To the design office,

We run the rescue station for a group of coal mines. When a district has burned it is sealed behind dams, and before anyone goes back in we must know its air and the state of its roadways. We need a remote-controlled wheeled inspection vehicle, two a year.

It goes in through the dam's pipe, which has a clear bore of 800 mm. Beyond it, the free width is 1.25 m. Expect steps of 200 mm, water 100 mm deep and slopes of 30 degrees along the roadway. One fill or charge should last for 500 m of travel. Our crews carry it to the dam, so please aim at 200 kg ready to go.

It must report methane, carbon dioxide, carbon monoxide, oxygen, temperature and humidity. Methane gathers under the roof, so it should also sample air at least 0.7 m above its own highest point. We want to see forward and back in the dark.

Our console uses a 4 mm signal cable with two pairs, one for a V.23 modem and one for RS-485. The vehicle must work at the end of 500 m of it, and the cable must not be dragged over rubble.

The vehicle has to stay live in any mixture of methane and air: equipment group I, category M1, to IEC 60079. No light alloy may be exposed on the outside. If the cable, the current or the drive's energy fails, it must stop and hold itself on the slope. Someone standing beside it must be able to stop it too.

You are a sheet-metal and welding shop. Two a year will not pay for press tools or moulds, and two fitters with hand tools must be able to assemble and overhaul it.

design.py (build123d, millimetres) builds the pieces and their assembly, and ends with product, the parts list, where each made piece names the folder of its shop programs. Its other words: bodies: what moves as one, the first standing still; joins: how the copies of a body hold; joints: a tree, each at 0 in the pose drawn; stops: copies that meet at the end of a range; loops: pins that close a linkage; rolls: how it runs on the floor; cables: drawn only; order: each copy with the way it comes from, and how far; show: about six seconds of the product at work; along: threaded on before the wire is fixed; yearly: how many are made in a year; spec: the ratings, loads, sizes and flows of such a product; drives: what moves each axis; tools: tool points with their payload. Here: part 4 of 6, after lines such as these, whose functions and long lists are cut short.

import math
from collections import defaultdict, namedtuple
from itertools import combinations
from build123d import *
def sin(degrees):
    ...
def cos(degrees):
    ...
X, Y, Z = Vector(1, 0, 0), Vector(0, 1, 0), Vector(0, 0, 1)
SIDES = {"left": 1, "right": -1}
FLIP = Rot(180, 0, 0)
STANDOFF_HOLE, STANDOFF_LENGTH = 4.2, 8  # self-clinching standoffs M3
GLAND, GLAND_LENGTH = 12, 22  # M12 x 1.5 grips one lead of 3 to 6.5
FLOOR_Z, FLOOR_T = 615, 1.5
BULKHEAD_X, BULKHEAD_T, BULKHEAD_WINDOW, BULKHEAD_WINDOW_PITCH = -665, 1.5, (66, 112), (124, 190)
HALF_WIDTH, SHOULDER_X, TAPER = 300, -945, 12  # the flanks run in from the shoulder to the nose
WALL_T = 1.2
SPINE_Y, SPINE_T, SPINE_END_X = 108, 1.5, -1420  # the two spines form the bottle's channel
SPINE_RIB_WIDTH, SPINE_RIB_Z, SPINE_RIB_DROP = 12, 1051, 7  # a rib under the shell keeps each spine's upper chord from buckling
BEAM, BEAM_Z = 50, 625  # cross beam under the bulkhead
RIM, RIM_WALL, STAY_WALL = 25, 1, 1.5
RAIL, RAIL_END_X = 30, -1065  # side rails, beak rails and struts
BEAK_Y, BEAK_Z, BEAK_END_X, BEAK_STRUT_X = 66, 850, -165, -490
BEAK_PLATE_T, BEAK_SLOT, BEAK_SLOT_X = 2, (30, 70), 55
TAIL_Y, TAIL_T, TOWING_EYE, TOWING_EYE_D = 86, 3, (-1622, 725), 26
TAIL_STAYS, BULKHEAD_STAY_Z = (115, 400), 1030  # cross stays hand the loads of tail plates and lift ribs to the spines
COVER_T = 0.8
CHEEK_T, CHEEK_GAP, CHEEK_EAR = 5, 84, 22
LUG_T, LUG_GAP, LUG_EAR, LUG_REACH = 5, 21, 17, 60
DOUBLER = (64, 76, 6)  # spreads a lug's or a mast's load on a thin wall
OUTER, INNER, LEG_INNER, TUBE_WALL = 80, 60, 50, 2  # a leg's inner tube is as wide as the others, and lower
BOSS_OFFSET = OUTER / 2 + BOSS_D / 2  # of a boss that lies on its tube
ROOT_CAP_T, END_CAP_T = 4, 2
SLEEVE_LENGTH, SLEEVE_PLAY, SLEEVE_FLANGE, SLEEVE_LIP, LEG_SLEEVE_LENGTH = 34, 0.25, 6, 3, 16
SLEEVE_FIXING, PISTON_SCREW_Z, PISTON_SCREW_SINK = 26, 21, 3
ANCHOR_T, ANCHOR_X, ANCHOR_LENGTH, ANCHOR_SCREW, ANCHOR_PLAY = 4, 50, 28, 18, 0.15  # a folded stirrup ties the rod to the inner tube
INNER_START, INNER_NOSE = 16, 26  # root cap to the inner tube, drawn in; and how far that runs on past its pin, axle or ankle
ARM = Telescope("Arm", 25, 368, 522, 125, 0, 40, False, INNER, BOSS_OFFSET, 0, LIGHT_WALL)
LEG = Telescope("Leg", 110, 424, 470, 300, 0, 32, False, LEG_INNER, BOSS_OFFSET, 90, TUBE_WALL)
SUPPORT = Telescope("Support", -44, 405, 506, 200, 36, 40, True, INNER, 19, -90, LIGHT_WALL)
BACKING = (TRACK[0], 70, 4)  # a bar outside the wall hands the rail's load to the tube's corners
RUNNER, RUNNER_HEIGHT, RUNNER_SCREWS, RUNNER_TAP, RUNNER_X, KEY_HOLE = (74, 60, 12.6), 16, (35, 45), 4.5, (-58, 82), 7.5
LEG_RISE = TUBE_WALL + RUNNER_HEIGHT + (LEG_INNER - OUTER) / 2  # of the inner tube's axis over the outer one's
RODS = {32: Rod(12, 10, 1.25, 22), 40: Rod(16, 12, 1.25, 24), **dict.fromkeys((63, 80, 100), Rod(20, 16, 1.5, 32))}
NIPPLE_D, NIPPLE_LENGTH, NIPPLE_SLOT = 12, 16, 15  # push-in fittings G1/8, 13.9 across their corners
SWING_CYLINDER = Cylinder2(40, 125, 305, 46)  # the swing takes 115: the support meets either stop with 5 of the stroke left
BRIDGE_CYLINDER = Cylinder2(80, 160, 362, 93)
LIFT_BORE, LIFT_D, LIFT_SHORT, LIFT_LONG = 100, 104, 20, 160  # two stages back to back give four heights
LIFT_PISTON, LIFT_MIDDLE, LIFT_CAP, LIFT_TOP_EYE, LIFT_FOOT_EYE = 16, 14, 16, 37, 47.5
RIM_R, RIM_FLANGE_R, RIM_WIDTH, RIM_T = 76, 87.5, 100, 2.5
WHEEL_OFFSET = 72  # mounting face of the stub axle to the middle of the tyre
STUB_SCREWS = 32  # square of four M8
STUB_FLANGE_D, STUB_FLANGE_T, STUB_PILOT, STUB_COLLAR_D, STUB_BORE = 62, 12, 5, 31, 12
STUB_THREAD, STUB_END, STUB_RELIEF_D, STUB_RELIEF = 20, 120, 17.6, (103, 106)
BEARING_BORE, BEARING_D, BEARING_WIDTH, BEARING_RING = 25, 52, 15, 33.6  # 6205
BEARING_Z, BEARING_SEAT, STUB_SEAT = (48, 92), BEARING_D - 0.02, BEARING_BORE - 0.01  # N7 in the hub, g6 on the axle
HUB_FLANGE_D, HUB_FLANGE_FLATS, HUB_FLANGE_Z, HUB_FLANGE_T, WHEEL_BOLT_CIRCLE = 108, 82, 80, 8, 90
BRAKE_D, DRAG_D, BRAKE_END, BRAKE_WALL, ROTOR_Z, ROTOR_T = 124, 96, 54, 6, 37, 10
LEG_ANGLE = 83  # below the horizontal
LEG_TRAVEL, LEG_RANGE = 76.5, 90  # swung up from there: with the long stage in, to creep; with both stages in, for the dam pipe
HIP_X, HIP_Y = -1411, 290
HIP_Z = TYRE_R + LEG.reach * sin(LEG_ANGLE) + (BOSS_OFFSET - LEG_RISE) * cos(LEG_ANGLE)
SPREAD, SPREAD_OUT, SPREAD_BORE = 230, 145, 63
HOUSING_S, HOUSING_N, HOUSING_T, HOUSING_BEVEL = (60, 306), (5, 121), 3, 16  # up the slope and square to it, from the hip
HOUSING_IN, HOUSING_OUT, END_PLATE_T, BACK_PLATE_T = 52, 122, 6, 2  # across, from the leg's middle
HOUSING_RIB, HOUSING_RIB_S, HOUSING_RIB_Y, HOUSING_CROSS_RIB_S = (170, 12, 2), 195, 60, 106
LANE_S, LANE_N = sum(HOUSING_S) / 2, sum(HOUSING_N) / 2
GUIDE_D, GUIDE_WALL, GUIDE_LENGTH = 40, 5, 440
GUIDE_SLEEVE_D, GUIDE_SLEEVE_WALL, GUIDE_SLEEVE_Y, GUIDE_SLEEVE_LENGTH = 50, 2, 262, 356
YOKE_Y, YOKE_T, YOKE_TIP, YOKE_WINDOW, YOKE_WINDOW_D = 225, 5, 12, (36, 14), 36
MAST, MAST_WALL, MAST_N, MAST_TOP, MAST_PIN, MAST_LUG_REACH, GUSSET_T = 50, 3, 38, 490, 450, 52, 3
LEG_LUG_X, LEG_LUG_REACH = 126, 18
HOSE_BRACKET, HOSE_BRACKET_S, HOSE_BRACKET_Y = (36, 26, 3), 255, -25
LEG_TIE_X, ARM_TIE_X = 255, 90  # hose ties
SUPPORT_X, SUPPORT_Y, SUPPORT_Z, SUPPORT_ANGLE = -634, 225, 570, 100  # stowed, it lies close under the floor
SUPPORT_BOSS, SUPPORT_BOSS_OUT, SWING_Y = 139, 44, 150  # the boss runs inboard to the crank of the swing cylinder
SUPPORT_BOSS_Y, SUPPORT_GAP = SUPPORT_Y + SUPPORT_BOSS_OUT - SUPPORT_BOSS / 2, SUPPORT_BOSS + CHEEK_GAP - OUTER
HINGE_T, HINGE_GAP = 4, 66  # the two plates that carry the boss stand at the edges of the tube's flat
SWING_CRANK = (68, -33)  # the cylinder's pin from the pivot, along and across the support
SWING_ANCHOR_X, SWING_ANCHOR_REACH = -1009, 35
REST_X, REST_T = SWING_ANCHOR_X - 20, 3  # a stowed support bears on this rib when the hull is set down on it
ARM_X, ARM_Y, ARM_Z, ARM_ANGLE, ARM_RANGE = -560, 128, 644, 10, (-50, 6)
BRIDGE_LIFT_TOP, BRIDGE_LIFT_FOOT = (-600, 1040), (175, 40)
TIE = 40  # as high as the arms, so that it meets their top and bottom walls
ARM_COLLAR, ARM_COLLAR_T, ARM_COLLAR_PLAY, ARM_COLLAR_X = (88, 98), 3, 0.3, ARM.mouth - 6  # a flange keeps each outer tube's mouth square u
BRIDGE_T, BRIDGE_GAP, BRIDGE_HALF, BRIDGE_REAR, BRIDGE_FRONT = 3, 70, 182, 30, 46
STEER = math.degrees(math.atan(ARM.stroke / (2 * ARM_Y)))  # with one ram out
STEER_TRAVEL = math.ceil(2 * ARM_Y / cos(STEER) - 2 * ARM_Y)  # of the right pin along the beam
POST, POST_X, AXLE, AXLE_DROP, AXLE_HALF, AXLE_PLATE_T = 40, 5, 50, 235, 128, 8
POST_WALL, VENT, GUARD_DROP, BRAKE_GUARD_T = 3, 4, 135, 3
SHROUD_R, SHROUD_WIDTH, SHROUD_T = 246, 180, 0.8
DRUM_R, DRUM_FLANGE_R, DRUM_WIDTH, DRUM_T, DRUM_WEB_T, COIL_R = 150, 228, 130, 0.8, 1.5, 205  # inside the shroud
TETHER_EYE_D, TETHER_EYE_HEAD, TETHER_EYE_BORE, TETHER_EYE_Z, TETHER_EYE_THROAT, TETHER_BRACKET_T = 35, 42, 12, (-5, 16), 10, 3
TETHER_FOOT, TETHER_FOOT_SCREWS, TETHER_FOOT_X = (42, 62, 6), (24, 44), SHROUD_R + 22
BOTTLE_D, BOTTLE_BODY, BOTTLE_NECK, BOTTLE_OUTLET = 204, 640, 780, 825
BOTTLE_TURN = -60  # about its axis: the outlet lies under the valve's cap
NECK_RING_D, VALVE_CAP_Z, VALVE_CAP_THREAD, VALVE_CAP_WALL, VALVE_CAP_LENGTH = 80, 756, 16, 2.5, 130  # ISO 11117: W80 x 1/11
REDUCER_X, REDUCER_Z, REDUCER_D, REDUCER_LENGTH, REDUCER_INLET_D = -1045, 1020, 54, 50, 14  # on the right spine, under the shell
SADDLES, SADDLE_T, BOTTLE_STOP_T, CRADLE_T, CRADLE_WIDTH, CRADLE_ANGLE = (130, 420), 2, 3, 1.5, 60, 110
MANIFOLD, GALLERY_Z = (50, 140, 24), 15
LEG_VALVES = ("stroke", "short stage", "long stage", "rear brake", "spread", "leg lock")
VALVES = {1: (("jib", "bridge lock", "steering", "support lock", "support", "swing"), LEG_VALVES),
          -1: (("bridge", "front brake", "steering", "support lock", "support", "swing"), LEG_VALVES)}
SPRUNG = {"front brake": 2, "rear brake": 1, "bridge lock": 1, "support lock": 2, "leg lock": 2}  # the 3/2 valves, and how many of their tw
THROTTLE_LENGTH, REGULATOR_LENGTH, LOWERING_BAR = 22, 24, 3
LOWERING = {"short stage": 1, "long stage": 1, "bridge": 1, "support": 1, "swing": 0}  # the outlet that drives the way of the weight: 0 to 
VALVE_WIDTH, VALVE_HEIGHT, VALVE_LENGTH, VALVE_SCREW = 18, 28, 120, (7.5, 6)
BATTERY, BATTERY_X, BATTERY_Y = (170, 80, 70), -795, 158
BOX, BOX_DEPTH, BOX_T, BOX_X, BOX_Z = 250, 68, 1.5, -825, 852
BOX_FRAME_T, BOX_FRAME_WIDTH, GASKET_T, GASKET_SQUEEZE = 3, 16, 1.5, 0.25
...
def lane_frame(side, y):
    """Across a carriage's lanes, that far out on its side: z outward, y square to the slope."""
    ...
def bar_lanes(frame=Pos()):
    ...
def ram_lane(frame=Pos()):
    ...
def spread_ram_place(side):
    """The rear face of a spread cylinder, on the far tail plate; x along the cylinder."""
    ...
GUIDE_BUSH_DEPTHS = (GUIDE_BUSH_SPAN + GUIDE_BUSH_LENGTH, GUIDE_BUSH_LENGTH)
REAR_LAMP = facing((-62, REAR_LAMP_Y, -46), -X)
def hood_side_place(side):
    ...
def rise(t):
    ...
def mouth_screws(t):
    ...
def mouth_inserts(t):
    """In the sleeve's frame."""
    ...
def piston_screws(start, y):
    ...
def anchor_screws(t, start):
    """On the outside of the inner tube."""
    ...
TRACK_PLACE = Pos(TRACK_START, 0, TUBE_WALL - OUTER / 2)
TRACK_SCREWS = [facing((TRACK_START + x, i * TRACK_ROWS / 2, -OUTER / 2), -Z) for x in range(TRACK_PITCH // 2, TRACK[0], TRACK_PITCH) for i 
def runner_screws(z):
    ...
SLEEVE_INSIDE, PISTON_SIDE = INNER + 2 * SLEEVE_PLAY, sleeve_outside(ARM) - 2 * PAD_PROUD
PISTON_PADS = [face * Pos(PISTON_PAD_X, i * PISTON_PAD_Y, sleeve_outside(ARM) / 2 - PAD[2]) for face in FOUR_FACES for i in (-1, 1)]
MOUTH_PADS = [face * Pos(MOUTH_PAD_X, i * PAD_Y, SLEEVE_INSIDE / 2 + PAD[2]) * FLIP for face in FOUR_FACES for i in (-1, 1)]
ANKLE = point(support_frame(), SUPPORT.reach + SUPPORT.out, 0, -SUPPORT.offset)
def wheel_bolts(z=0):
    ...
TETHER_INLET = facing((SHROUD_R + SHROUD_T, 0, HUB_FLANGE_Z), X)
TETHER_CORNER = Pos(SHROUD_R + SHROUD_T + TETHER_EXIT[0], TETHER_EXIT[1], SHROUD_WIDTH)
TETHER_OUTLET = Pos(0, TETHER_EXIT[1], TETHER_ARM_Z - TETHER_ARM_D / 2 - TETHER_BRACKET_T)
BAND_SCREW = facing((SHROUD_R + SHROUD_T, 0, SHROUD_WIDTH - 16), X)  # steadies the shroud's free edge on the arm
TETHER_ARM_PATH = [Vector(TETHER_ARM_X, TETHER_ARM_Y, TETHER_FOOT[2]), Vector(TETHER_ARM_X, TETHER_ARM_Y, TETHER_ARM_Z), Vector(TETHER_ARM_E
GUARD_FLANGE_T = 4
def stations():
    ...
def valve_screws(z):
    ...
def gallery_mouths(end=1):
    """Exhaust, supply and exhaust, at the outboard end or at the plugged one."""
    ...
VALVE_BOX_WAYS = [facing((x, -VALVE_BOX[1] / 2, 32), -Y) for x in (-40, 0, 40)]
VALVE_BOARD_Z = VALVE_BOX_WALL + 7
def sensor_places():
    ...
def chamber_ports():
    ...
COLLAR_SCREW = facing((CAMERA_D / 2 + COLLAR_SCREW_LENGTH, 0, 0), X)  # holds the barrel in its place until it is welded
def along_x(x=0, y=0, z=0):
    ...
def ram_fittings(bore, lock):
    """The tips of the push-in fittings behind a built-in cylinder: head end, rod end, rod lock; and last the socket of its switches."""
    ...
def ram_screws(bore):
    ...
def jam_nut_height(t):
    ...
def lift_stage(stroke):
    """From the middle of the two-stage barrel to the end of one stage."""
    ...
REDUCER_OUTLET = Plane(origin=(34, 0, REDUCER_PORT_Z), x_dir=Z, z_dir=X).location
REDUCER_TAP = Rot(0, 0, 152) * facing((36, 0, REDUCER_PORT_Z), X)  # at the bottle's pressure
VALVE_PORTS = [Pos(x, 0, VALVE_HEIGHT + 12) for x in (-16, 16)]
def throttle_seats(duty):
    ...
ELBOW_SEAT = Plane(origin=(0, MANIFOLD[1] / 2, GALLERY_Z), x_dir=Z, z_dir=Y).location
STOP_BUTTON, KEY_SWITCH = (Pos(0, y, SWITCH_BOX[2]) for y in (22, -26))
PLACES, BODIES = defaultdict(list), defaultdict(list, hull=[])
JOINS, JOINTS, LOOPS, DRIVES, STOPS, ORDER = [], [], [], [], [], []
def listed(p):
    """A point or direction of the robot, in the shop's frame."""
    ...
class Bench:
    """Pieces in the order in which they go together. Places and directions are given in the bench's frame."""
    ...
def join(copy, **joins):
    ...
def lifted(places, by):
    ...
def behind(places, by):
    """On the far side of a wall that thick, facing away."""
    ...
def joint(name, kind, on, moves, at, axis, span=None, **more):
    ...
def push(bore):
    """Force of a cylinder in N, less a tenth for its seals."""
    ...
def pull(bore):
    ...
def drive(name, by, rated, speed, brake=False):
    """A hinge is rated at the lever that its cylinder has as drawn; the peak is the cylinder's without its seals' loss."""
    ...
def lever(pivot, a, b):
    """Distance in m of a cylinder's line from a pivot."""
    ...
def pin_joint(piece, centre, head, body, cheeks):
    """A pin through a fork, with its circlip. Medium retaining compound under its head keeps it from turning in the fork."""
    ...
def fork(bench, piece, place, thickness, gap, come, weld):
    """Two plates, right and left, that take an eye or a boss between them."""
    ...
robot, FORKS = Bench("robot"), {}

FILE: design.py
# ---------------------------------------------------------------- hull: TIG welded, the sheets stitched
def weld_hull():
    floor = robot.fit("Floor")
    beam = robot.fit("Cross beam", Pos(BULKHEAD_X + BEAM / 2, 0, BEAM_Z) * Rot(0, 0, 90), X, weld=floor)
    bulkhead = robot.fit("Bulkhead", weld=beam)
    spines = [robot.fit("Spine", Pos(0, side * (SPINE_Y + SPINE_T / 2)), (-1, 0, 1), 100, weld=[floor, bulkhead]) for side in SIDES.values()]
    for side, spine in zip(SIDES.values(), spines):
        robot.fit("Spine rib", Pos(0, side * (SPINE_Y + SPINE_T + SPINE_RIB_WIDTH / 2)), side * Y, weld=[spine, bulkhead])
    robot.fit("Bottle stop", BOTTLE * Pos(0, -50), way(BOTTLE, y=1, z=1), 500, weld=spines)
    cradles = []
    for z in SADDLES:
        saddle = robot.fit("Saddle", BOTTLE * Pos(0, 0, z), way(BOTTLE, y=1), 500, weld=spines)
        cradles.append(robot.fit("Cradle", BOTTLE * Pos(0, 0, z - 10), way(BOTTLE, y=1), 500, weld=saddle))
    robot.fit("Cross stay", Pos(BULKHEAD_X - RIM / 2, 0, BULKHEAD_STAY_Z) * Rot(0, 0, 90), (-1, 0, 1), 100, weld=[bulkhead, *spines])
    stays = [robot.fit("Cross stay", SLOPE * Pos(s, 0, -FLOOR_T - RIM / 2) * Rot(0, 0, 90), way(SLOPE, z=-1), weld=floor) for s in TAIL_STAYS]
    tails = [robot.fit(f"{name.title()} tail plate", Pos(0, side * (TAIL_Y + TAIL_T / 2)), side * Y, 300, weld=[floor, *stays]) for name, side in SIDES.items()]
    sleeves = {}
    for side in SIDES.values():
        mouths = [Plane(origin=p.position, x_dir=-Z, z_dir=side * Y).location for p in bar_lanes(lane_frame(side, GUIDE_SLEEVE_Y))]
        pair = {robot.fit("Guide sleeve", mouth, travel=GUIDE_SLEEVE_LENGTH, weld=tails): mouth for mouth in mouths}
        robot.fit("Yoke", lane_frame(side, YOKE_Y), weld=list(pair))
        sleeves.update(pair)
    robot.fit("Reel plate", REEL, weld=tails)
    robot.fit("Rear camera plate", Pos(REAR_CAMERA_X, 0, REAR_CAMERA_PLATE_Z), -Z, weld=tails)
    FORKS["lift"] = fork(robot, "Lift rib", Pos(BRIDGE_LIFT_TOP[0], 0, BRIDGE_LIFT_TOP[1]), LUG_T, LUG_GAP, X, [bulkhead, beam])
    rails, walls, stops, side_rails = [], {}, {}, {}
    for name, side in SIDES.items():
        FORKS["arm", side] = fork(robot, "Arm cheek", Pos(ARM_X, side * ARM_Y, ARM_Z), CHEEK_T, CHEEK_GAP, X, beam)
        pivot = Pos(SUPPORT_X, side * SUPPORT_BOSS_Y, SUPPORT_Z)
        cheeks = FORKS["support", side] = fork(robot, "Support cheek", pivot, CHEEK_T, SUPPORT_GAP, -Z, beam)
        stop_bar = robot.fit("Stop bar", pivot * facing(stop_centre(), side * Y), travel=170, weld=cheeks)
        rest = robot.fit("Support rest", Pos(REST_X - REST_T / 2, 0) * Rot(0, 0, 90 - 90 * side), -Z, weld=floor)
        stops[name] = stop_bar, rest
        FORKS["swing", side] = fork(robot, "Swing anchor", swing_anchor(side), LUG_T, LUG_GAP, -Z, [floor, rest])
        rails.append(robot.fit("Beak rail", Pos(BULKHEAD_X + BULKHEAD_T, side * BEAK_Y, BEAK_Z), X, weld=bulkhead))
        strut = robot.fit("Beak strut", Pos(BEAK_STRUT_X, side * (BEAK_Y + RAIL / 2), BEAK_Z) * Rot(0, 0, 90 * side) * Rot(90 - 90 * side, 0, 0), side * Y, weld=rails[-1])
        walls[name] = robot.fit(f"{name.title()} wall", Pos(), side * Y, weld=[floor, bulkhead, strut])
        place = Pos(RAIL_END_X, side * (HALF_WIDTH + RAIL / 2), BEAM_Z - (BEAM - RAIL) / 2)
        side_rails[robot.fit("Side rail", place, side * Y, weld=[beam, walls[name]])] = place
    robot.fit("Beak plate", Pos(CAMERA_X, 0, BEAK_Z + RAIL / 2), weld=rails)
    tail_rim = robot.fit("Tail cross rim", rim_place(2 * len(RIM_LINE) - 1), (-1, 0, 0.4), weld=floor)
    robot.fit("Switch plate", SWITCH_SEAT, weld=tail_rim)
    noses = []
    for name, side in SIDES.items():
        last = tail_rim
        for i, part in enumerate(RIM_NAMES):
            place = twin(rim_place(i), side)
            last = robot.fit(f"{name.title()} {part} rim", place, way(place, x=1) if part == "nose" else way(place, y=side), weld=[last, walls[name]] if part in ("rear", "keel", "front") else last)
        noses.append(last)
    robot.fit("Nose cross rim", rim_place(len(RIM_LINE) - 1), X, weld=noses)
    robot.fit("Nose plate", Pos(NOSE_SCREWS[0].position.X, 0, SNOUT.Z), weld=noses)

    for (name, side), spine in zip(SIDES.items(), spines):
        robot.each("Clinch nut", behind([on_side(p, side) for p in SHELL_SCREWS], WALL_T), 10, press=walls[name])
        boxes = [*(on_spine(BOX_X, BOX_Z, side) * p for p in BOX_SCREWS), *(on_spine(VALVE_BOX_X, VALVE_BOX_Z, side) * p for p in VALVE_BOX_SCREWS)]
        robot.each("Clinch nut", behind([on_side(p, side) for p in TOP_SCREWS + TAB_SCREWS] + boxes, SPINE_T), 10, press=spine)
    robot.each("Clinch nut", behind(HOOD_SCREWS, BULKHEAD_T), 10, press=bulkhead)
    robot.each("Grommet", FLOOR_GROMMETS, 10, snap=floor)
    robot.each("Grommet", both_sides(BULKHEAD_WAYS.values()), 10, snap=bulkhead)
    for rail, place in side_rails.items():
        robot.each("Rail plug", [place * facing((0, 0, 0), -X), place * facing((BULKHEAD_X + BEAM - RAIL_END_X, 0, 0), X)], press=rail)
    for sleeve, mouth in sleeves.items():  # the bushes are bedded in epoxy while they sit on the bars of their own, finished carriage
        for depth in GUIDE_BUSH_DEPTHS:
            bush, bed = robot.fit("Guide bush", mouth * Pos(0, 0, -depth), travel=depth + 5), robot.lay("Bush bed", mouth * Pos(0, 0, -depth))
            robot.steps.append({"put": [bed], "in_place": "poured"})
            join(bed, glue=[sleeve, bush])
        robot.fit("Bar wiper", mouth, glue=[sleeve, bush])
        aside = way(HIPS, x=1) * 2 * ((HIPS.inverse() * mouth).position.X - LANE_S)
        robot.each("Sleeve cap", [mouth * Pos(0, 0, -GUIDE_SLEEVE_LENGTH) * FLIP], 24, opening=aside, glue=sleeve)  # epoxy
    return cradles, stops


def swing_anchor(side):
    return Pos(SWING_ANCHOR_X, side * SWING_Y, FLOOR_Z - FLOOR_T - SWING_ANCHOR_REACH)


# ---------------------------------------------------------------- telescopes
def tube_frame(t, pivot):
    return pivot * Pos(0, 0, -t.offset)


def root_frame(t, pivot):
    """Between the root cap and its cylinder."""
    return tube_frame(t, pivot) * Pos(-t.root, 0) * Rot(t.turn, 0, 0)


def weld_outer_tube(bench, t, pivot):
    tube = bench.fit(f"{t.name} outer tube", tube_frame(t, pivot))
    return tube, bench.fit("Root cap", root_frame(t, pivot), way(pivot, x=-1), weld=tube)


def weld_boss(bench, tube, pivot):
    return bench.fit("Pivot boss", pivot * Rot(90, 0, 0), way(pivot, z=1), weld=tube)


def press_bushes(bench, housing, centre, width):
    bench.each("Flanged bush", [centre * facing((0, i * width / 2, 0), i * Y) for i in (-1, 1)], press=housing)


def weld_inner_tube(t, pivot, ram, turn=0):
    """A bench in the inner tube's frame, and the tube with its end closed."""
    inner = Bench(ram, ram, tube_frame(t, pivot) * Rot(turn, 0, 0) * Pos(t.out, 0, rise(t)))
    tube = inner.fit(f"{t.name} inner tube")
    inner.fit("Leg cap" if t is LEG else "Large cap", Pos(t.reach + INNER_NOSE, 0), X, weld=tube)
    return inner, tube

def fill_telescope(bench, t, pivot, inner, tube):
    """Mouth sleeve, guides and cylinder go on the inner tube from its root; then all slides into the outer tube."""
    outer, start = tube_frame(t, pivot), INNER_START - t.root
    mouth = Bench(f"{inner.name} mouth", bench.body, outer * Pos(t.mouth, 0))
    sleeve = mouth.fit("Leg mouth sleeve" if t is LEG else "Mouth sleeve")
    mouth.each("Insert", mouth_inserts(t), 12, press=sleeve)
    if t is not LEG:
        mouth.each("Slide pad", MOUTH_PADS, 3, opening=40 * X, glue=sleeve)
        inner.each("Clinch nut", behind(piston_screws(start, INNER / 2), t.wall), 5, opening=-40 * X, press=tube)
    mouth.fit("Leg wiper" if t is LEG else "Wiper", Pos(SLEEVE_FLANGE, 0, rise(t)), X, glue=sleeve)
    inner.mount(mouth, -X, t.root + t.mouth)
    if t is LEG:
        guide = [inner.lay("Leg rail", inner.frame.inverse() * outer * TRACK_PLACE, bench.body), *(inner.lay("Leg runner", Pos(x, 0, -LEG_INNER / 2)) for x in RUNNER_X)]
        inner.step(guide, -Z, 30)
        inner.each("Cap screw M4x6", runner_screws(TUBE_WALL - LEG_INNER / 2), LEG_INNER + 10)
    else:
        piston = inner.fit("Piston sleeve", Pos(start, 0), -X)
        inner.each("Button screw M5x10", piston_screws(start, PISTON_SIDE / 2 - PISTON_SCREW_SINK))
        inner.each("Slide pad", [Pos(start, 0) * p for p in PISTON_PADS], glue=piston)
    core, rear = Bench(f"{inner.name} cylinder", inner.body, inner.frame), inner.frame.inverse() * root_frame(t, pivot)
    cylinder = [core.lay(f"{t.name} cylinder", rear, bench.body), core.lay(f"{t.name} cylinder rod", rear * Pos(t.out, 0))]
    core.step(cylinder, Z, 60)
    core.fit(f"Jam nut M{RODS[t.bore].thread}", along_x(t.reach - ANCHOR_X - jam_nut_height(t), 0, -rise(t)), travel=30)
    core.fit("Leg rod anchor" if t is LEG else "Rod anchor", Pos(t.reach - ANCHOR_X, 0), X, 30)
    core.fit(f"Rod nut M{RODS[t.bore].thread}", along_x(t.reach - ANCHOR_X + ANCHOR_T, 0, -rise(t)), travel=30)
    inner.mount(core, -X, t.root + t.reach)
    inner.each("Button screw M5x8", anchor_screws(t, t.reach - ANCHOR_X))
    bench.mount(inner, way(outer, x=1), t.root + t.mouth + NIPPLE_LENGTH + 10)
    if t is LEG:
        bench.each("Button screw M4x12", [outer * p for p in lifted(TRACK_SCREWS, BACKING[2])])
    screws = [root_frame(t, pivot) * Pos(-ROOT_CAP_T, 0) * p for p in ram_screws(t.bore)]
    under_boss = [p for p in screws if t is SUPPORT and (outer.inverse() * p).position.Z > 0]
    bench.each("Cap screw M6x16", [p for p in screws if p not in under_boss], 18)
    bench.each("Cap screw M6x16", under_boss, 18, opening=way(outer, z=1) * OUTER)
    bench.each("Button screw M4x8", [outer * p for p in mouth_screws(t)])
    return cylinder


def tie_hoses(bench, tube, place, piece="Hose tie"):
    tie = bench.lay(piece, place)
    bench.steps.append({"put": [tie], "in_place": "tied"})
    join(tie, tie=tube)


def pinned_cylinder(piece, c, name, on, to, foot, top, turn, come, travel):
    """A cylinder whose barrel is pinned at foot and whose rod is pinned at top."""
    frame, out = aimed(foot, top) * turn, (top - foot).length - c.closed
    cylinder = [robot.lay(piece, frame, f"{name} barrel"), robot.lay(f"{piece} rod", frame * Pos(out, 0), f"{name} rod")]
    robot.step(cylinder, come, travel)
    joint(f"{name} eye", "hinge", on, f"{name} barrel", foot, Y)
    joint(f"{name} piston", "slide", f"{name} barrel", f"{name} rod", foot, way(frame, x=1), [round(-out, 1), round(c.stroke - out, 1)])
    LOOPS.append({"between": [f"{name} rod", to], "at": listed(top), "axis": listed(Y)})
    return cylinder


# ---------------------------------------------------------------- hubs and wheels
def fit_hub(name, seat, fixed, brake):
    """Stub axle, brake, hub and bearings; returns the hub."""
    stub = Bench(f"{name} stub", fixed, seat)
    stub.fit("Stub axle")
    pair = [stub.lay(brake), stub.lay(f"{brake} rotor", body=name)]
    stub.step(pair, Z, STUB_END)
    robot.mount(stub, way(seat, z=1), 40)
    robot.each("Cap screw M8x25", [seat * p for p in lifted(grid(STUB_SCREWS, STUB_SCREWS), STUB_FLANGE_T + BRAKE_WALL)], 60, fixed)
    hub = Bench(f"{name} hub", name, seat)
    hub_copy = hub.fit("Hub")
    for z, come in zip(BEARING_Z, (-Z, Z)):
        rings = [hub.lay("Bearing outer ring", Pos(0, 0, z)), hub.lay("Bearing inner ring", Pos(0, 0, z), fixed)]
        hub.step(rings, come, 60)
        join(rings[0], press=hub_copy)
        if come.Z < 0:
            hub.fit("Bearing spacer", Pos(0, 0, (sum(BEARING_Z) + BEARING_WIDTH) / 2), travel=80, body=fixed)
    robot.mount(hub, way(seat, z=1), STUB_END)
    robot.fit("Axle nut", seat * Pos(0, 0, BEARING_Z[1] + BEARING_WIDTH), travel=20, body=fixed)
    joint(name, "hinge", fixed, name, seat.position, way(seat, z=1), holds_by=pair)
    return hub_copy


def fit_wheel(name, seat, fixed):
    hub = fit_hub(name, seat, fixed, "Brake")
    robot.fit("Hub cap", seat, travel=20, body=name, snap=hub)
    middle = seat * Pos(0, 0, WHEEL_OFFSET)
    robot.step([robot.lay("Wheel rim", middle, name), robot.lay("Tyre", middle, name)], way(seat, z=1), 120)
    robot.each("Hexagon bolt M10x16", [seat * p for p in wheel_bolts(HUB_FLANGE_Z + RIM_T)], 60, name)


def hub_seat(at, out, port):
    """The frame of a stub axle: z outward, y toward the brake's port."""
    return Plane(origin=at, x_dir=port.cross(out), z_dir=out).location


# ---------------------------------------------------------------- rear legs
def leg_pivot(side):
    return astern(HIP_X, side * HIP_Y, HIP_Z, -LEG_ANGLE)


def leg_eye(side):
    return tube_frame(LEG, leg_pivot(side)) * Pos(LEG_LUG_X, 0, OUTER / 2 + DOUBLER[2] + LEG_LUG_REACH)


def mast_eye(side):
    return Pos(0, side * HIP_Y) * HIPS * Pos(MAST_PIN, 0, MAST_N - MAST / 2 - MAST_LUG_REACH)


def lift_frame(side):
    """The middle of the two-stage cylinder's barrel; its short stage is out, and its ports face outward."""
    top = aimed(mast_eye(side).position, leg_eye(side).position)
    return top * Pos(LIFT_TOP_EYE + lift_stage(LIFT_SHORT) + LIFT_SHORT, 0) * Rot(90 - 90 * side, 0, 0)


LIFT_OUT = (leg_eye(1).position - lift_frame(1).position).length - lift_stage(LIFT_LONG) - LIFT_FOOT_EYE  # of the long stage


def rear_seat(side):
    pivot = leg_pivot(side)
    return hub_seat(point(tube_frame(LEG, pivot), LEG.reach + LEG.out, 0, LEG_RISE) + Y * side * (INNER / 2 + AXLE_PLATE_T), side * Y, way(pivot, z=1))


def fit_spread_cylinder(name, side):
    place = spread_ram_place(side)
    spread = [robot.lay("Spread cylinder", place), robot.lay("Spread cylinder rod", place * Pos(SPREAD_OUT, 0), f"{name} carriage")]
    robot.step(spread, side * Y, 400)
    robot.each("Ring nut", [place * facing((-TAIL_T, 0, 0), -X)], 40, opening=way(HIPS, side * 0.15, 0, -1) * 200)
    return spread


def fit_rear_leg(name, side, spread):
    carriage_body, leg_body, ram = f"{name} carriage", f"{name} leg", f"{name} leg ram"

    def across(y, s=0, n=0):
        return Pos(0, side * (HIP_Y + y)) * HIPS * Pos(s, 0, n)

    carriage, outside = Bench(carriage_body, carriage_body), lane_frame(side, HIP_Y + HOUSING_OUT + END_PLATE_T)
    housing = carriage.fit("Housing", across((HOUSING_OUT - HOUSING_IN) / 2, LANE_S) * Rot(0, 0, 90 - 90 * side))
    back = carriage.fit("Housing back", across((HOUSING_OUT - HOUSING_IN) / 2, LANE_S, HOUSING_N[0]) * Rot(0, 0, 90 - 90 * side), way(HIPS, z=-1), weld=housing)
    # The bars are TIG welded with 309L to both faces of the loose end plate, in a jig: the bevel is filled and ground flush, and a 3 mm fillet runs round the inside.
    # They are set parallel once the carriage is welded.
    guide = Bench(f"{name} guide bars", carriage_body)
    end = guide.fit("Housing end", outside * Pos(0, 0, -END_PLATE_T), weld=[housing, back])
    bars = [guide.fit("Guide bar", place, travel=GUIDE_LENGTH + 10, weld=end) for place in lifted(bar_lanes(outside), -GUIDE_LENGTH / 2)]
    carriage.mount(guide, side * Y, GUIDE_LENGTH + 10)
    mast = carriage.fit("Mast", across(0, HOUSING_S[1], MAST_N), way(HIPS, x=1), weld=housing)
    fork(carriage, "Mast gusset", across(0, HOUSING_S[1]), GUSSET_T, MAST, way(HIPS, x=1), [housing, back, mast])
    carriage.fit("Small cap", across(0, MAST_TOP, MAST_N), way(HIPS, x=1), weld=mast)
    mast_lugs = fork(carriage, "Mast lug", mast_eye(side) * FLIP, LUG_T, LUG_GAP, way(HIPS, z=-1), mast)
    cheeks = fork(carriage, "Hip cheek", across(0), CHEEK_T, CHEEK_GAP, way(HIPS, x=-1), [housing, back])
    carriage.fit("Housing rib", across(HOUSING_RIB_Y, HOUSING_RIB_S, HOUSING_N[1]), weld=housing)
    carriage.fit("Housing rib", across((HOUSING_OUT - HOUSING_IN) / 2, HOUSING_CROSS_RIB_S, HOUSING_N[1]) * Rot(0, 0, 90), weld=housing)
    carriage.fit("Hose bracket", across(HOSE_BRACKET_Y, HOSE_BRACKET_S, HOUSING_N[1]), weld=housing)
    for bar, place in zip(bars, bar_lanes(outside)):
        carriage.fit("Bar plug", place, press=bar)
    robot.mount(carriage, side * Y, 320)
    robot.fit("Rod nut M16", ram_lane(outside), travel=30, body=carriage_body)

    top, foot, barrel = mast_eye(side).position, leg_eye(side).position, lift_frame(side)
    upper, case, lower = (f"{name} lift {part}" for part in ("upper rod", "barrel", "lower rod"))
    lift = [robot.lay("Lift upper rod", barrel * Rot(0, 0, 180) * Pos(LIFT_SHORT, 0), upper), robot.lay("Lift barrel", barrel, case),
            robot.lay("Lift lower rod", barrel * Pos(LIFT_OUT, 0), lower)]
    robot.step(lift, -Z, 100)
    pin_joint("Eye pin", top, side * Y, carriage_body, mast_lugs)

    pivot, leg = leg_pivot(side), Bench(leg_body, leg_body)
    tube, _ = weld_outer_tube(leg, LEG, pivot)
    leg.fit("Backing bar", tube_frame(LEG, pivot), way(pivot, z=-1), weld=tube)  # stitched along both edges; the tube is straightened afterwards
    boss = weld_boss(leg, tube, pivot)
    doubler = leg.fit("Doubler", tube_frame(LEG, pivot) * Pos(LEG_LUG_X, 0, OUTER / 2), weld=tube)
    leg_lugs = fork(leg, "Leg lug", leg_eye(side), LUG_T, LUG_GAP, way(pivot, z=1), doubler)
    tie_hoses(leg, tube, tube_frame(LEG, pivot) * Pos(LEG_TIE_X, 0), "Leg hose tie")
    press_bushes(leg, boss, pivot, OUTER)
    inner, inner_copy = weld_inner_tube(LEG, pivot, ram)
    inner.fit("Axle plate", inner.frame.inverse() * rear_seat(side), weld=inner_copy)
    stroke = fill_telescope(leg, LEG, pivot, inner, inner_copy)
    robot.mount(leg, (0.5, 0, -1), 150)
    pin_joint("Pivot pin", pivot.position, side * Y, carriage_body, cheeks)
    pin_joint("Eye pin", foot, side * Y, leg_body, leg_lugs)

    joint(f"{name} spread", "slide", "hull", carriage_body, pivot.position, side * Y, [-SPREAD_OUT, SPREAD - SPREAD_OUT])
    joint(f"{name} rear lift", "hinge", carriage_body, leg_body, pivot.position, Y, [0, LEG_RANGE])
    joint(f"{name} stroke", "slide", leg_body, ram, tube_frame(LEG, pivot).position, way(pivot, x=1), [-LEG.out, LEG.stroke - LEG.out])
    joint(f"{name} lift eye", "hinge", carriage_body, upper, top, Y)
    joint(f"{name} short stage", "slide", upper, case, top, way(barrel, x=1), [-LIFT_SHORT, 0])
    joint(f"{name} long stage", "slide", case, lower, top, way(barrel, x=1), [round(-LIFT_OUT, 1), round(LIFT_LONG - LIFT_OUT, 1)])
    LOOPS.append({"between": [lower, leg_body], "at": listed(foot), "axis": listed(Y)})
    drive(f"{name} spread", spread, pull(SPREAD_BORE), 100, brake=True)
    drive(f"{name} rear lift", lift[1:], push(LIFT_BORE) * lever(pivot.position, top, foot), 20, brake=True)
    drive(f"{name} short stage", lift[:2], push(LIFT_BORE), 50, brake=True)
    drive(f"{name} stroke", stroke, push(LEG.bore), 150)
    fit_wheel(f"{name} rear wheel", rear_seat(side), ram)


# ---------------------------------------------------------------- front supports
def swing_crank(side):
    return point(support_frame(side * SWING_Y), SWING_CRANK[0], 0, SWING_CRANK[1])


def ports_inboard(side):
    return Rot(90 + 90 * side, 0, 0)


def fit_support(name, side, stop_bar, rest):
    body, ram = f"{name} support", f"{name} support ram"
    pivot, middle, support = support_frame(side * SUPPORT_Y), support_frame(side * SUPPORT_BOSS_Y), Bench(body, body)
    tube, cap = weld_outer_tube(support, SUPPORT, pivot)
    hinges = fork(support, "Support hinge", pivot, HINGE_T, HINGE_GAP, way(pivot, -1, 0, 1), [tube, cap])
    boss = support.fit("Support boss", middle * Rot(90 * side, 0, 0), -side * Y, OUTER + 10, weld=hinges)
    lugs = [support.fit("Swing lug", support_frame(side * (SWING_Y + i * (LUG_GAP + LUG_T) / 2)), -side * Y, weld=boss) for i in (1, -1)][::-side]
    press_bushes(support, boss, middle, SUPPORT_BOSS)
    inner, inner_copy = weld_inner_tube(SUPPORT, pivot, ram)
    ankle = inner.frame.inverse() * Pos(ANKLE.X, side * SUPPORT_Y, ANKLE.Z)
    inner.fit("Foot", ankle, way(ankle, z=-1), 90, weld=inner_copy)
    cylinder = fill_telescope(support, SUPPORT, pivot, inner, inner_copy)
    robot.mount(support, way(pivot, x=1), 150)
    pin_joint("Support pin", middle.position, side * Y, "hull", FORKS["support", side])
    anchor, crank = swing_anchor(side).position, swing_crank(side)
    joint(f"{name} support swing", "hinge", "hull", body, pivot.position, Y, [0, SUPPORT_ANGLE])
    joint(f"{name} support lift", "slide", body, ram, tube_frame(SUPPORT, pivot).position, way(pivot, x=1), [-SUPPORT.out, SUPPORT.stroke - SUPPORT.out])
    swing = pinned_cylinder("Swing cylinder", SWING_CYLINDER, f"{name} swing", "hull", body, anchor, crank, ports_inboard(side), (0.5, 0, -1), 100)
    pin_joint("Eye pin", anchor, -side * Y, "hull", FORKS["swing", side])
    pin_joint("Eye pin", crank, -side * Y, body, lugs)
    STOPS.append({"joint": f"{name} support swing", "at": 0, "between": [cap, stop_bar]})
    STOPS.append({"joint": f"{name} support swing", "at": SUPPORT_ANGLE, "between": [tube, rest]})
    drive(f"{name} support swing", swing, pull(SWING_CYLINDER.bore) * lever(pivot.position, anchor, crank), 45, brake=True)
    drive(f"{name} support lift", cylinder, push(SUPPORT.bore), 100, brake=True)


# ---------------------------------------------------------------- arms and bridge
BRIDGE_FOOT = ARMS * Pos(BRIDGE_LIFT_FOOT[0], 0, BRIDGE_LIFT_FOOT[1])
BRIDGE_TOP = Vector(BRIDGE_LIFT_TOP[0], 0, BRIDGE_LIFT_TOP[1])
FRONT_LAMP = BRIDGE * facing((BRIDGE_FRONT + BRIDGE_T, 0, 0), X)


def arm_pivot(side):
    return ARMS * Pos(0, side * ARM_Y) * FLIP


def front_seat(side):
    return hub_seat(point(BRIDGE, POST_X, side * AXLE_HALF, -AXLE_DROP), side * Y, way(BRIDGE, x=-1))


def fit_lamp(bench, place, wall, opening=None):
    bench.fit("Lamp", place, travel=30)
    bench.each("Lamp nut", behind([place], wall), LAMP_STEM, opening=opening)


def fit_front():
    arms = Bench("arms", "arms")
    tubes = [weld_outer_tube(arms, ARM, arm_pivot(side))[0] for side in SIDES.values()]
    bosses = [weld_boss(arms, tube, arm_pivot(side)) for side, tube in zip(SIDES.values(), tubes)]
    for side, tube in zip(SIDES.values(), tubes):
        arms.fit("Arm collar", tube_frame(ARM, arm_pivot(side)) * Pos(ARM_COLLAR_X, 0), way(ARMS, x=1), weld=tube)
    yoke = Bench("arm tie", "arms")  # its lugs are welded and reamed before it goes between the arms
    tie = yoke.fit("Arm tie", ARMS * Pos(BRIDGE_LIFT_FOOT[0] + LUG_REACH + TIE / 2, 0, BOSS_OFFSET) * Rot(0, 0, 90), weld=tubes)
    lugs = fork(yoke, "Long lug", BRIDGE_FOOT * Rot(0, -90, 0), LUG_T, LUG_GAP, way(ARMS, x=-1), tie)
    arms.mount(yoke, way(ARMS, z=1), 100)
    rams = {}
    for (name, side), tube, boss in zip(SIDES.items(), tubes, bosses):
        tie_hoses(arms, tube, ARMS * Pos(ARM_TIE_X, side * ARM_Y, BOSS_OFFSET) * Rot(-90 * side, 0, 0))
        press_bushes(arms, boss, arm_pivot(side), OUTER)
        inner, inner_copy = weld_inner_tube(ARM, arm_pivot(side), f"{name} steering ram", 90)
        press_bushes(inner, inner.fit("Steering boss", facing((ARM.reach, 0, 0), Y), travel=INNER + 10, weld=inner_copy), Pos(ARM.reach, 0), INNER)
        rams[name] = fill_telescope(arms, ARM, arm_pivot(side), inner, inner_copy)
    robot.mount(arms, X, 300)
    for side in SIDES.values():
        pin_joint("Pivot pin", arm_pivot(side).position, side * Y, "hull", FORKS["arm", side])
    joint("bridge lift", "hinge", "hull", "arms", ARMS.position, -Y, list(ARM_RANGE))
    foot = BRIDGE_FOOT.position
    lift = pinned_cylinder("Bridge cylinder", BRIDGE_CYLINDER, "bridge cylinder", "arms", "hull", foot, BRIDGE_TOP, Pos(), (0.3, 0, 1), 400)
    pin_joint("Eye pin", foot, Y, "arms", lugs)
    pin_joint("Eye pin", BRIDGE_TOP, Y, "hull", FORKS["lift"])
    drive("bridge lift", lift, pull(BRIDGE_CYLINDER.bore) * lever(ARMS.position, foot, BRIDGE_TOP), 20, brake=True)

    bridge = Bench("bridge", "bridge", BRIDGE)
    beam = bridge.fit("Bridge beam")
    post = bridge.fit("Bridge post", Pos(POST_X, 0) * Rot(0, 90, 0), -Z, 100, weld=beam)
    bridge.fit("Brake guard", Pos(POST_X, 0, -GUARD_DROP), -Z, 100, weld=post)
    axle = bridge.fit("Axle tube", Pos(POST_X, 0, -AXLE_DROP) * Rot(0, 0, 90), -Z, weld=post)
    for side in SIDES.values():
        bridge.fit("Axle plate", BRIDGE.inverse() * front_seat(side), weld=axle)
    fit_lamp(bridge, BRIDGE.inverse() * FRONT_LAMP, BRIDGE_T, 250 * Y)
    carriers, blocks = {"left": "bridge", "right": "steering slide"}, defaultdict(list)
    for name, side in SIDES.items():
        for turn in (Pos(), FLIP):
            blocks[name].append(bridge.lay("Slide block", Pos(0, side * ARM_Y) * turn * Pos(0, 0, BRIDGE_GAP / 2), carriers[name]))
            bridge.step(blocks[name][-1:], way(turn, z=-1), 10, path=[listed(way(BRIDGE * turn, z=-1) * 10), listed(way(BRIDGE, x=-1) * 60)])
    robot.mount(bridge, way(ARMS, x=1), 100)
    along, up = way(ARMS, x=1), way(ARMS, z=1)
    for name, side in SIDES.items():
        ram, king = f"{name} steering ram", point(BRIDGE, 0, side * ARM_Y)
        pin_joint("Steering pin", king, up, carriers[name], blocks[name])
        joint(f"{name} ram", "slide", "arms", ram, king, along, [-ARM.out, ARM.stroke - ARM.out])
        drive(f"{name} ram", rams[name], pull(ARM.bore), 100)
    # both rams in or both out: straight ahead; the right one out alone: left turn; the left one out alone: right turn
    joint("steering", "hinge", "left steering ram", "bridge", point(BRIDGE, 0, ARM_Y), up, [-STEER, STEER])
    joint("steering slot", "slide", "bridge", carriers["right"], point(BRIDGE, 0, -ARM_Y), -Y, [0, STEER_TRAVEL])
    LOOPS.append({"between": [carriers["right"], "right steering ram"], "at": listed(point(BRIDGE, 0, -ARM_Y)), "axis": listed(up)})
    for name, side in SIDES.items():
        fit_wheel(f"{name} front wheel", front_seat(side), "bridge")


# ---------------------------------------------------------------- valves, batteries and instrument boxes
def fit_valves():
    for i, (side, row) in enumerate(BANKS):
        place = manifold_place(side, row)
        bank = Bench(f"valve bank {i + 1}", frame=place)
        bank.fit("Manifold")
        seats = [Pos(0, y, MANIFOLD[2]) for y in stations()]
        valves = [bank.fit("Brake valve" if duty in SPRUNG else "Valve", seat, travel=30) for duty, seat in zip(VALVES[side][row], seats)]
        bank.each("Cap screw M3x35", [seat * p for seat in seats for p in valve_screws(VALVE_HEIGHT)], 40)
        for duty, valve, seat in zip(VALVES[side][row], valves, seats):
            if duty in SPRUNG:
                bank.each("Outlet plug", [seat * p for p in VALVE_PORTS[SPRUNG[duty]:]], press=valve)
            else:
                if duty in LOWERING:
                    bank.fit("Lowering regulator", seat * VALVE_PORTS[LOWERING[duty]] * Rot(0, 0, 180 - 180 * LOWERING[duty]), travel=30)
                bank.each("Jib throttle" if duty == "jib" else "Throttle", [seat * p for p in throttle_seats(duty)])
        bank.fit("Push-in elbow", ELBOW_SEAT, travel=20)
        bank.each("Port plug", gallery_mouths(-1), 20)
        bank.each("Silencer", gallery_mouths()[::2], 20)
        robot.mount(bank, way(place, z=1), 150)
        robot.each("Button screw M5x10", behind([place * p for p in MANIFOLD_SCREWS], FLOOR_T), 12)


def battery_place(side):
    return Pos(BATTERY_X, side * BATTERY_Y, FLOOR_Z)


def fit_glands(bench, places, wall):
    bench.each("Cable gland", places)
    bench.each("Gland nut", behind(places, wall), 32, opening=60 * Z)


def past_rib(side, lift, rise):
    """The way out from beside a spine: up, outward round its rib, and up again."""
    return [listed(lift * Z), listed(side * (SPINE_RIB_WIDTH + 3) * Y), listed(rise * Z)]


def fit_box(name, side, standoffs):
    """Welds an instrument box and screws it to its spine; returns a bench in the box's frame."""
    frame = on_spine(BOX_X, BOX_Z, side)
    box = Bench(f"{name} box", frame=frame)
    tray_copy = box.fit(f"{name.title()} tray")
    rim = box.fit("Box frame", Pos(0, 0, BOX_DEPTH), weld=tray_copy)
    for screw in LID_SCREWS:  # the nuts are squeezed in from below, once the box is welded and anodised
        nut = box.lay("Clinch nut M4", Pos(0, 0, BOX_DEPTH) * screw * FLIP)
        box.step([nut], -Z, 5, path=[listed(way(frame, *come) * travel) for come, travel in ((-Z, 5), (-screw.position, 30), (Z, 20))])
        join(nut, press=rim)
    box.each("Standoff", [p * Pos(0, 0, STANDOFF_LENGTH) * FLIP for p in standoffs], 10, press=tray_copy)
    fit_glands(box, gland_places(side), BOX_T)
    robot.mount(box, Z, 300, path=past_rib(side, 20, 360))
    inside = Bench("robot", frame=frame)
    inside.steps = robot.steps
    inside.each("Sealing washer", lifted(BOX_SCREWS, BOX_T), 85)
    inside.each("Button screw M5x6", lifted(BOX_SCREWS, BOX_T + WASHER_T), 85)
    return inside


def close_box(box):
    top = BOX_DEPTH + BOX_FRAME_T
    box.fit("Box gasket", Pos(0, 0, top), Y, 300)
    box.fit("Box lid", Pos(0, 0, top + GASKET_T - GASKET_SQUEEZE), travel=20)
    box.each("Button screw M4x8", lifted(LID_SCREWS, top + GASKET_T - GASKET_SQUEEZE + BOX_T), 12)


def fit_board(box, piece, place):
    box.fit(piece, place * Pos(0, 0, STANDOFF_LENGTH), travel=70)
    box.each("Pan screw M3x6", [place * p for p in lifted(grid(*BOARD_HOLES), STANDOFF_LENGTH + BOARD_T)], 75)


ON_STANDOFFS = Pos(0, 0, STANDOFF_LENGTH)

def fit_instruments():
    robot.fit("Air probe", PROBE, travel=20)
    robot.fit("Charging socket", CHARGING_SOCKET, travel=20)
    robot.each("Panel nut", behind([PROBE, CHARGING_SOCKET], BULKHEAD_T), 12)
    for side, pack in ((1, "Lithium-ion pack"), (-1, "Nickel-cadmium pack")):
        robot.step([robot.lay(pack, battery_place(side))], Z, 150, path=past_rib(side, 150, 340))
        robot.each("Button screw M5x10", behind([battery_place(side) * p for p in BATTERY_SCREWS], FLOOR_T), 12)
    control = fit_box("control", 1, CONTROL_STANDOFFS)
    for piece, place in CONTROL_BOARDS.items():
        fit_board(control, piece, place)
    close_box(control)

    gas = fit_box("gas", -1, GAS_STANDOFFS)
    fit_board(gas, "Sensor board", SENSOR_BOARD)
    chamber = Bench("sensor chamber", frame=gas.frame * CHAMBER_PLACE * ON_STANDOFFS)
    chamber.fit("Sensor chamber")
    for piece, place in zip(SENSORS, sensor_places()):
        chamber.fit(piece, place, travel=20)
    chamber.each("Push-in fitting", chamber_ports(), 20)
    gas.mount(chamber, Z, 70)
    gas.each("Cap screw M3x30", [CHAMBER_PLACE * p for p in lifted(CHAMBER_SCREWS, STANDOFF_LENGTH + CHAMBER[2])], 40)
    for piece, place, screws in (("Pump", PUMP_PLACE, PUMP_SCREWS), ("Dryer", DRYER_PLACE, DRYER_SCREWS)):
        gas.fit(piece, place * ON_STANDOFFS, travel=70)
        gas.each("Pan screw M3x6", [place * p for p in lifted(screws, STANDOFF_LENGTH + 2)], 75)
    close_box(gas)

    for name, side in SIDES.items():
        frame = on_spine(VALVE_BOX_X, VALVE_BOX_Z, side)
        box = Bench(f"{name} valve box", frame=frame)
        box.fit("Valve box")
        fit_glands(box, VALVE_BOX_WAYS, VALVE_BOX_WALL)
        box.fit("Valve board", Pos(0, 0, VALVE_BOARD_Z))
        box.each("Tapping screw 2.9x9.5", lifted(grid(*BOARD_HOLES), VALVE_BOARD_Z + BOARD_T))
        robot.mount(box, side * Y, 60)
        robot.each("Sealing washer", [frame * p for p in lifted(VALVE_BOX_SCREWS, VALVE_BOX_WALL)], 60)
        robot.each("Button screw M5x8", [frame * p for p in lifted(VALVE_BOX_SCREWS, VALVE_BOX_WALL + WASHER_T)], 60)
        lid = VALVE_BOX[2] + FOAM_T - FOAM_SQUEEZE
        robot.fit("Valve box gasket", frame * Pos(0, 0, VALVE_BOX[2]))
        robot.fit("Valve box lid", frame * Pos(0, 0, lid))
        robot.each("Tapping screw 2.9x13", [frame * p for p in lifted(VALVE_LID_SCREWS, lid + VALVE_LID_T)])
    robot.step([robot.lay("Control station", SWITCH_SEAT), robot.lay("Stop button", SWITCH_SEAT * STOP_BUTTON)], Z, 30)
    robot.each("Button screw M5x10", behind([SWITCH_SEAT * p for p in SWITCH_BOX_SCREWS], SWITCH_PLATE_T), 12)


# ---------------------------------------------------------------- gas bottle, cameras and reel
TURNED_BOTTLE = BOTTLE * Rot(0, 0, BOTTLE_TURN)
CONNECTOR = TURNED_BOTTLE * Pos(20, 0, BOTTLE_OUTLET) * Rot(0, 90, 0)
REDUCER = on_spine(REDUCER_X, REDUCER_Z, -1)


def fit_bottle(cradles):
    bottle = robot.fit("Nitrogen bottle", TURNED_BOTTLE, (-0.3, 0, 1), 500)
    for z, cradle in zip(SADDLES, cradles):
        strap = robot.lay("Bottle strap", BOTTLE * Pos(0, 0, z + 15))
        robot.steps.append({"put": [strap], "in_place": "opened"})
        join(strap, clamp=[bottle, cradle])
    robot.fit("Valve cap", TURNED_BOTTLE * Pos(0, 0, VALVE_CAP_Z), travel=VALVE_CAP_LENGTH)
    robot.fit("Bottle connector", CONNECTOR, travel=24)
    reducer = Bench("reducer", frame=REDUCER)
    reducer.fit("Reducer")
    reducer.fit("Main valve", REDUCER_OUTLET, travel=20)
    reducer.fit("Pressure sensor", REDUCER_TAP, travel=40)
    robot.mount(reducer, way(REDUCER, z=1), 30)
    robot.each("Button screw M5x10", behind([REDUCER * p for p in REDUCER_SCREWS], SPINE_T), 12)


def camera_frame(name):
    """z along the line of sight, -y toward the post."""
    stand = CAMERA_POST + CAMERA_COLLAR_D / 2 + BEAK_PLATE_T
    if name == "front":
        return Plane(origin=(CAMERA_X, 0, BEAK_Z + RAIL / 2 + stand), x_dir=Y, z_dir=X).location
    return Plane(origin=(REAR_CAMERA_X, 0, REAR_CAMERA_PLATE_Z - stand), x_dir=Y, z_dir=-X).location


CAMERA_GLAND = FLIP * Pos(0, 0, CAMERA_LENGTH / 2 + CAMERA_SEAL + CAMERA_PANE_T)


def fit_camera(name):
    camera = Bench(f"{name} camera", frame=camera_frame(name))
    barrel = camera.fit("Camera barrel")
    collar = camera.fit("Camera collar", travel=CAMERA_LENGTH, weld=barrel)
    camera.fit("Set screw M4x5", COLLAR_SCREW, travel=10)
    foot = Plane(origin=(0, -CAMERA_COLLAR_D / 2, 0), x_dir=Z, z_dir=-Y).location
    post = camera.fit("Camera post", foot, weld=collar)
    camera.fit("Dowel", foot * Pos(DOWEL_X, 0, CAMERA_POST + BEAK_PLATE_T - DOWEL_LENGTH), travel=10, press=post)
    camera.fit("Camera module", Pos(0, 0, CAMERA_LENGTH / 2), travel=80, glue=barrel)
    for end, pane in ((Pos(0, 0, CAMERA_LENGTH / 2), "Camera pane"), (FLIP * Pos(0, 0, CAMERA_LENGTH / 2), "Camera back")):
        camera.fit("Camera gasket", end * Pos(0, 0, CAMERA_SEAL / 2), travel=10)
        camera.fit(pane, end * Pos(0, 0, CAMERA_SEAL), travel=10)
        camera.fit("Camera gasket", end * Pos(0, 0, CAMERA_STACK - CAMERA_SEAL / 2), travel=10)
        camera.fit("Camera cap", end * Pos(0, 0, CAMERA_STACK), travel=30)
    camera.fit("Cable gland", CAMERA_GLAND, travel=20)
    robot.mount(camera, way(camera.frame, z=1), 300, path=[listed(way(camera.frame, y=1) * 4), listed(way(camera.frame, 0, 0.05, 1) * 300)])
    robot.fit("Hexagon bolt M10x16", camera.frame * foot * Pos(0, 0, CAMERA_POST + BEAK_PLATE_T), travel=20)


DRUM = REEL * Pos(0, 0, HUB_FLANGE_Z + (DRUM_WEB_T - DRUM_WIDTH) / 2)


def fit_reel():
    shroud = Bench("shroud", frame=REEL)
    disc = shroud.fit("Shroud disc")
    shroud.fit("Shroud band", weld=disc)
    robot.mount(shroud, -X, 60)
    robot.each("Button screw M5x10", [REEL * p for p in lifted(SHROUD_SCREWS, SHROUD_T)])
    hub = fit_hub("reel", REEL, "hull", "Reel drag")
    rings = [robot.lay("Slip ring housing", REEL, "reel"), robot.lay("Slip ring core", REEL)]
    robot.step(rings, -X, 40)
    join(rings[0], glue=hub)
    join(rings[1], glue=f"Stub axle-{len(PLACES['Stub axle'])}")
    drum = Bench("drum", "reel", DRUM)
    core = drum.fit("Drum core")
    drum.fit("Drum web", Pos(0, 0, (DRUM_WIDTH - DRUM_WEB_T) / 2), travel=100, weld=core)
    for place in (FLIP, Pos(0, 0, DRUM_WIDTH)):
        drum.fit("Drum flange", place, weld=core)
    coil = drum.lay("Tether coil")
    drum.steps.append({"put": [coil], "in_place": "wound"})
    join(coil, linked=core)
    robot.mount(drum, -X, 200)
    robot.each("Hexagon bolt M10x16", [REEL * p for p in wheel_bolts(HUB_FLANGE_Z + DRUM_WEB_T)], body="reel")


def fit_fairlead():
    fairlead = Bench("fairlead", frame=REEL)
    foot = fairlead.fit("Tether arm foot")
    arm = fairlead.fit("Tether arm", weld=foot)
    bracket = fairlead.fit("Tether bracket", come=-X, weld=arm)
    plate = fairlead.fit("Outlet plate", TETHER_OUTLET, -Z, weld=arm)
    for place, seat in ((TETHER_INLET, bracket), (TETHER_CORNER, bracket), (TETHER_OUTLET, plate)):
        fairlead.fit("Tether eye", place * Pos(0, 0, TETHER_BRACKET_T), weld=seat)
    fairlead.fit("Tether arm plug", facing(TETHER_ARM_PATH[-1], -X), press=arm)
    robot.mount(fairlead, -Y, 300)
    robot.each("Cap screw M6x16", [REEL * p for p in lifted(TETHER_ARM_SCREWS, TETHER_FOOT[2])], 20)
    robot.each("Button screw M5x6", behind([REEL * BAND_SCREW], SHROUD_T))


# ---------------------------------------------------------------- jib and covers
JIB_TIP = JIB * facing((JIB_TAIL - JIB_LENGTH, 0, JIB_CRANK), -X)
JIB_ROOT = JIB * facing((JIB_TAIL, 0, JIB_CRANK), X)


def fit_jib_and_covers():
    deck = Bench("jib deck")
    plate = deck.fit("Jib deck", Pos(JIB_X, 0, DECK_Z))
    deck.each("Clinch nut", behind(both_sides(DECK_SCREWS) + GUARD_SCREWS, DECK_T), 10, press=plate)
    motor = [deck.lay("Jib actuator", JIB), deck.lay("Jib shaft", JIB, "jib")]
    deck.step(motor, Z, 60)
    deck.each("Button screw M5x10", behind(JIB_MOTOR_SCREWS, DECK_T))
    deck.fit("Jib guard", Pos(JIB_X, 0, DECK_Z), travel=110)
    deck.each("Button screw M5x10", lifted(GUARD_SCREWS, GUARD_FLANGE_T))
    robot.mount(deck, Z, 150)
    robot.each("Button screw M5x6", lifted(both_sides(DECK_SCREWS), SPINE_T))
    robot.fit("Top cover")
    robot.each("Button screw M5x6", lifted(both_sides(TOP_SCREWS), COVER_T))

    jib = Bench("jib", "jib")
    crank = jib.fit("Jib crank", JIB)
    tube = jib.fit("Jib tube", JIB_TIP * Pos(0, 0, -JIB_LENGTH / 2), Z, weld=crank)
    filter_copy = jib.fit("Intake filter", JIB_TIP, travel=20, glue=tube)
    jib.fit("Hose tail", JIB_ROOT, travel=20, glue=tube)
    robot.mount(jib, Z, 120, path=[listed(-7 * Y), listed(120 * Z)])
    seat = JIB * facing((0, -JIB_CRANK_T / 2, 0), -Y)
    robot.fit("Large washer", seat, travel=120, body="jib")
    robot.fit("Button screw M5x10", seat * Pos(0, 0, 1), travel=120, body="jib")
    joint("jib", "hinge", "hull", "jib", JIB.position, Y, [0, 90])
    drive("jib", motor, 5, 30)

    for name, side in SIDES.items():
        shell = Bench(f"{name} shell")
        lower = shell.fit(f"{name.title()} lower shell")
        shell.fit(f"{name.title()} upper shell", weld=lower)
        robot.mount(shell, (0, side, 0.3), 200)
        robot.each("Button screw M5x6", lifted([on_side(p, side) for p in SHELL_SCREWS + TAB_SCREWS], COVER_T))
    hood = Bench("hood")
    top = hood.fit("Hood")
    for side in SIDES.values():
        hood.fit("Hood side", hood_side_place(side), side * Y, weld=top)
    robot.mount(hood, (0.5, 0, 1), 200)
    robot.each("Button screw M5x6", lifted(HOOD_SCREWS + NOSE_SCREWS, COVER_T))
    return filter_copy


CRADLES, SUPPORT_STOPS = weld_hull()
fit_valves()
fit_instruments()
fit_camera("rear")
fit_lamp(robot, Pos(REAR_CAMERA_X, 0, REAR_CAMERA_PLATE_Z) * REAR_LAMP, BEAK_PLATE_T)
SPREAD_CYLINDERS = {side_name: fit_spread_cylinder(side_name, hand) for side_name, hand in SIDES.items()}
for side_name, hand in SIDES.items():
    fit_rear_leg(side_name, hand, SPREAD_CYLINDERS[side_name])
    fit_support(side_name, hand, *SUPPORT_STOPS[side_name])
fit_front()
fit_camera("front")
fit_reel()
fit_fairlead()
fit_bottle(CRADLES)
INTAKE = fit_jib_and_covers()


def placed(name, piece):
    return [place * piece for place in PLACES[name]]


# ================================================================ hoses and cables
CABLES = []
HOSE, PILOT, SUPPLY, SAMPLE = (6, "#7d7f82 rubber"), (4, "#7d7f82 rubber"), (6, "blue rubber"), (5, "white plastic")
LOOM, LEAD, WIRE, TETHER = (6, "black rubber"), (4, "black rubber"), (3, "blue plastic"), (4, "#7a4a3a plastic")
BRAIDED = (8, "stainless steel")
LANES = [(r * cos(a), r * sin(a)) for r, angles in ((3.7, range(0, 360, 120)), (10.2, range(0, 360, 36))) for a in angles]
TAKEN = defaultdict(int)
Station = namedtuple("Station", "body at heading", defaults=[None])


def line(kind, *stations):
    """A hose or cable through its stations; where no heading is given it runs smoothly on."""
    through = []
    for before, here, after in zip(stations[:1] + stations, stations, stations[1:] + stations[-1:]):
        ways = [(b.at - a.at).normalized() for a, b in ((before, here), (here, after)) if a is not b]
        heading = sum(ways, Vector()) if here.heading is None else here.heading
        through.append([here.body, listed(here.at), listed(heading.normalized())])
    CABLES.append({"d": kind[0], "finish": kind[1], "through": through})


def leaving(place, body="hull"):
    return Station(body, place.position, way(place, z=1))


def entering(place, body="hull"):
    return Station(body, place.position, way(place, z=-1))


def by(x, y, z, body="hull"):
    return Station(body, Vector(x, y, z))


def via(frame, x, y, z, body="hull"):
    return Station(body, point(frame, x, y, z))


def backward(run):
    return [station._replace(heading=station.heading and -station.heading) for station in run[::-1]]


def grommet(name, side, inward=False):
    """The next free lane of a grommet."""
    lane = LANES[TAKEN[name, side]]
    TAKEN[name, side] += 1
    place = twin({**FLOOR_WAYS, **BULKHEAD_WAYS}[name] * Pos(*lane), side)
    return [Station("hull", point(place, z=z), way(place, z=1 if inward else -1)) for z in ((-8, 6) if inward else (6, -8))]


def gland(place, inward=False):
    """The way through a cable gland."""
    return [(entering if inward else leaving)(place * Pos(0, 0, z)) for z in ((GLAND_LENGTH, -8) if inward else (-8, GLAND_LENGTH))]


def outlets(side, duty):
    """Kind and start of each hose of a valve."""
    row = int(duty in LEG_VALVES)
    seat = manifold_place(side, row) * Pos(0, stations()[VALVES[side][row].index(duty)], MANIFOLD[2])
    ports = VALVE_PORTS[:SPRUNG[duty]] if duty in SPRUNG else lifted(throttle_seats(duty), THROTTLE_LENGTH)
    return [(PILOT if duty in SPRUNG or duty == "jib" else HOSE, leaving(seat * p)) for p in ports]


def ram_ends(rear, body, bore, lock):
    return [entering(rear * p, body) for p in ram_fittings(bore, lock)]


def valve_box(side):
    return on_spine(VALVE_BOX_X, VALVE_BOX_Z, side)


def valve_box_way(side, i):
    """Counted from the front: bus, valves, switches."""
    return valve_box(side) * VALVE_BOX_WAYS[::side][i]


def loom_tee(side, i):
    """A loom branches here, under its gland."""
    return Station("hull", point(valve_box_way(side, i), z=36), -Z)


def switch_lead(side):
    return WIRE, loom_tee(side, 2)


def through_spine(side, x, i):
    """Down past the valves and through the spine's low window."""
    return [by(x + 5 * i, side * (150 + 4 * i), 715), by(x + 5 * i, side * 108, 676 - 3 * i)]
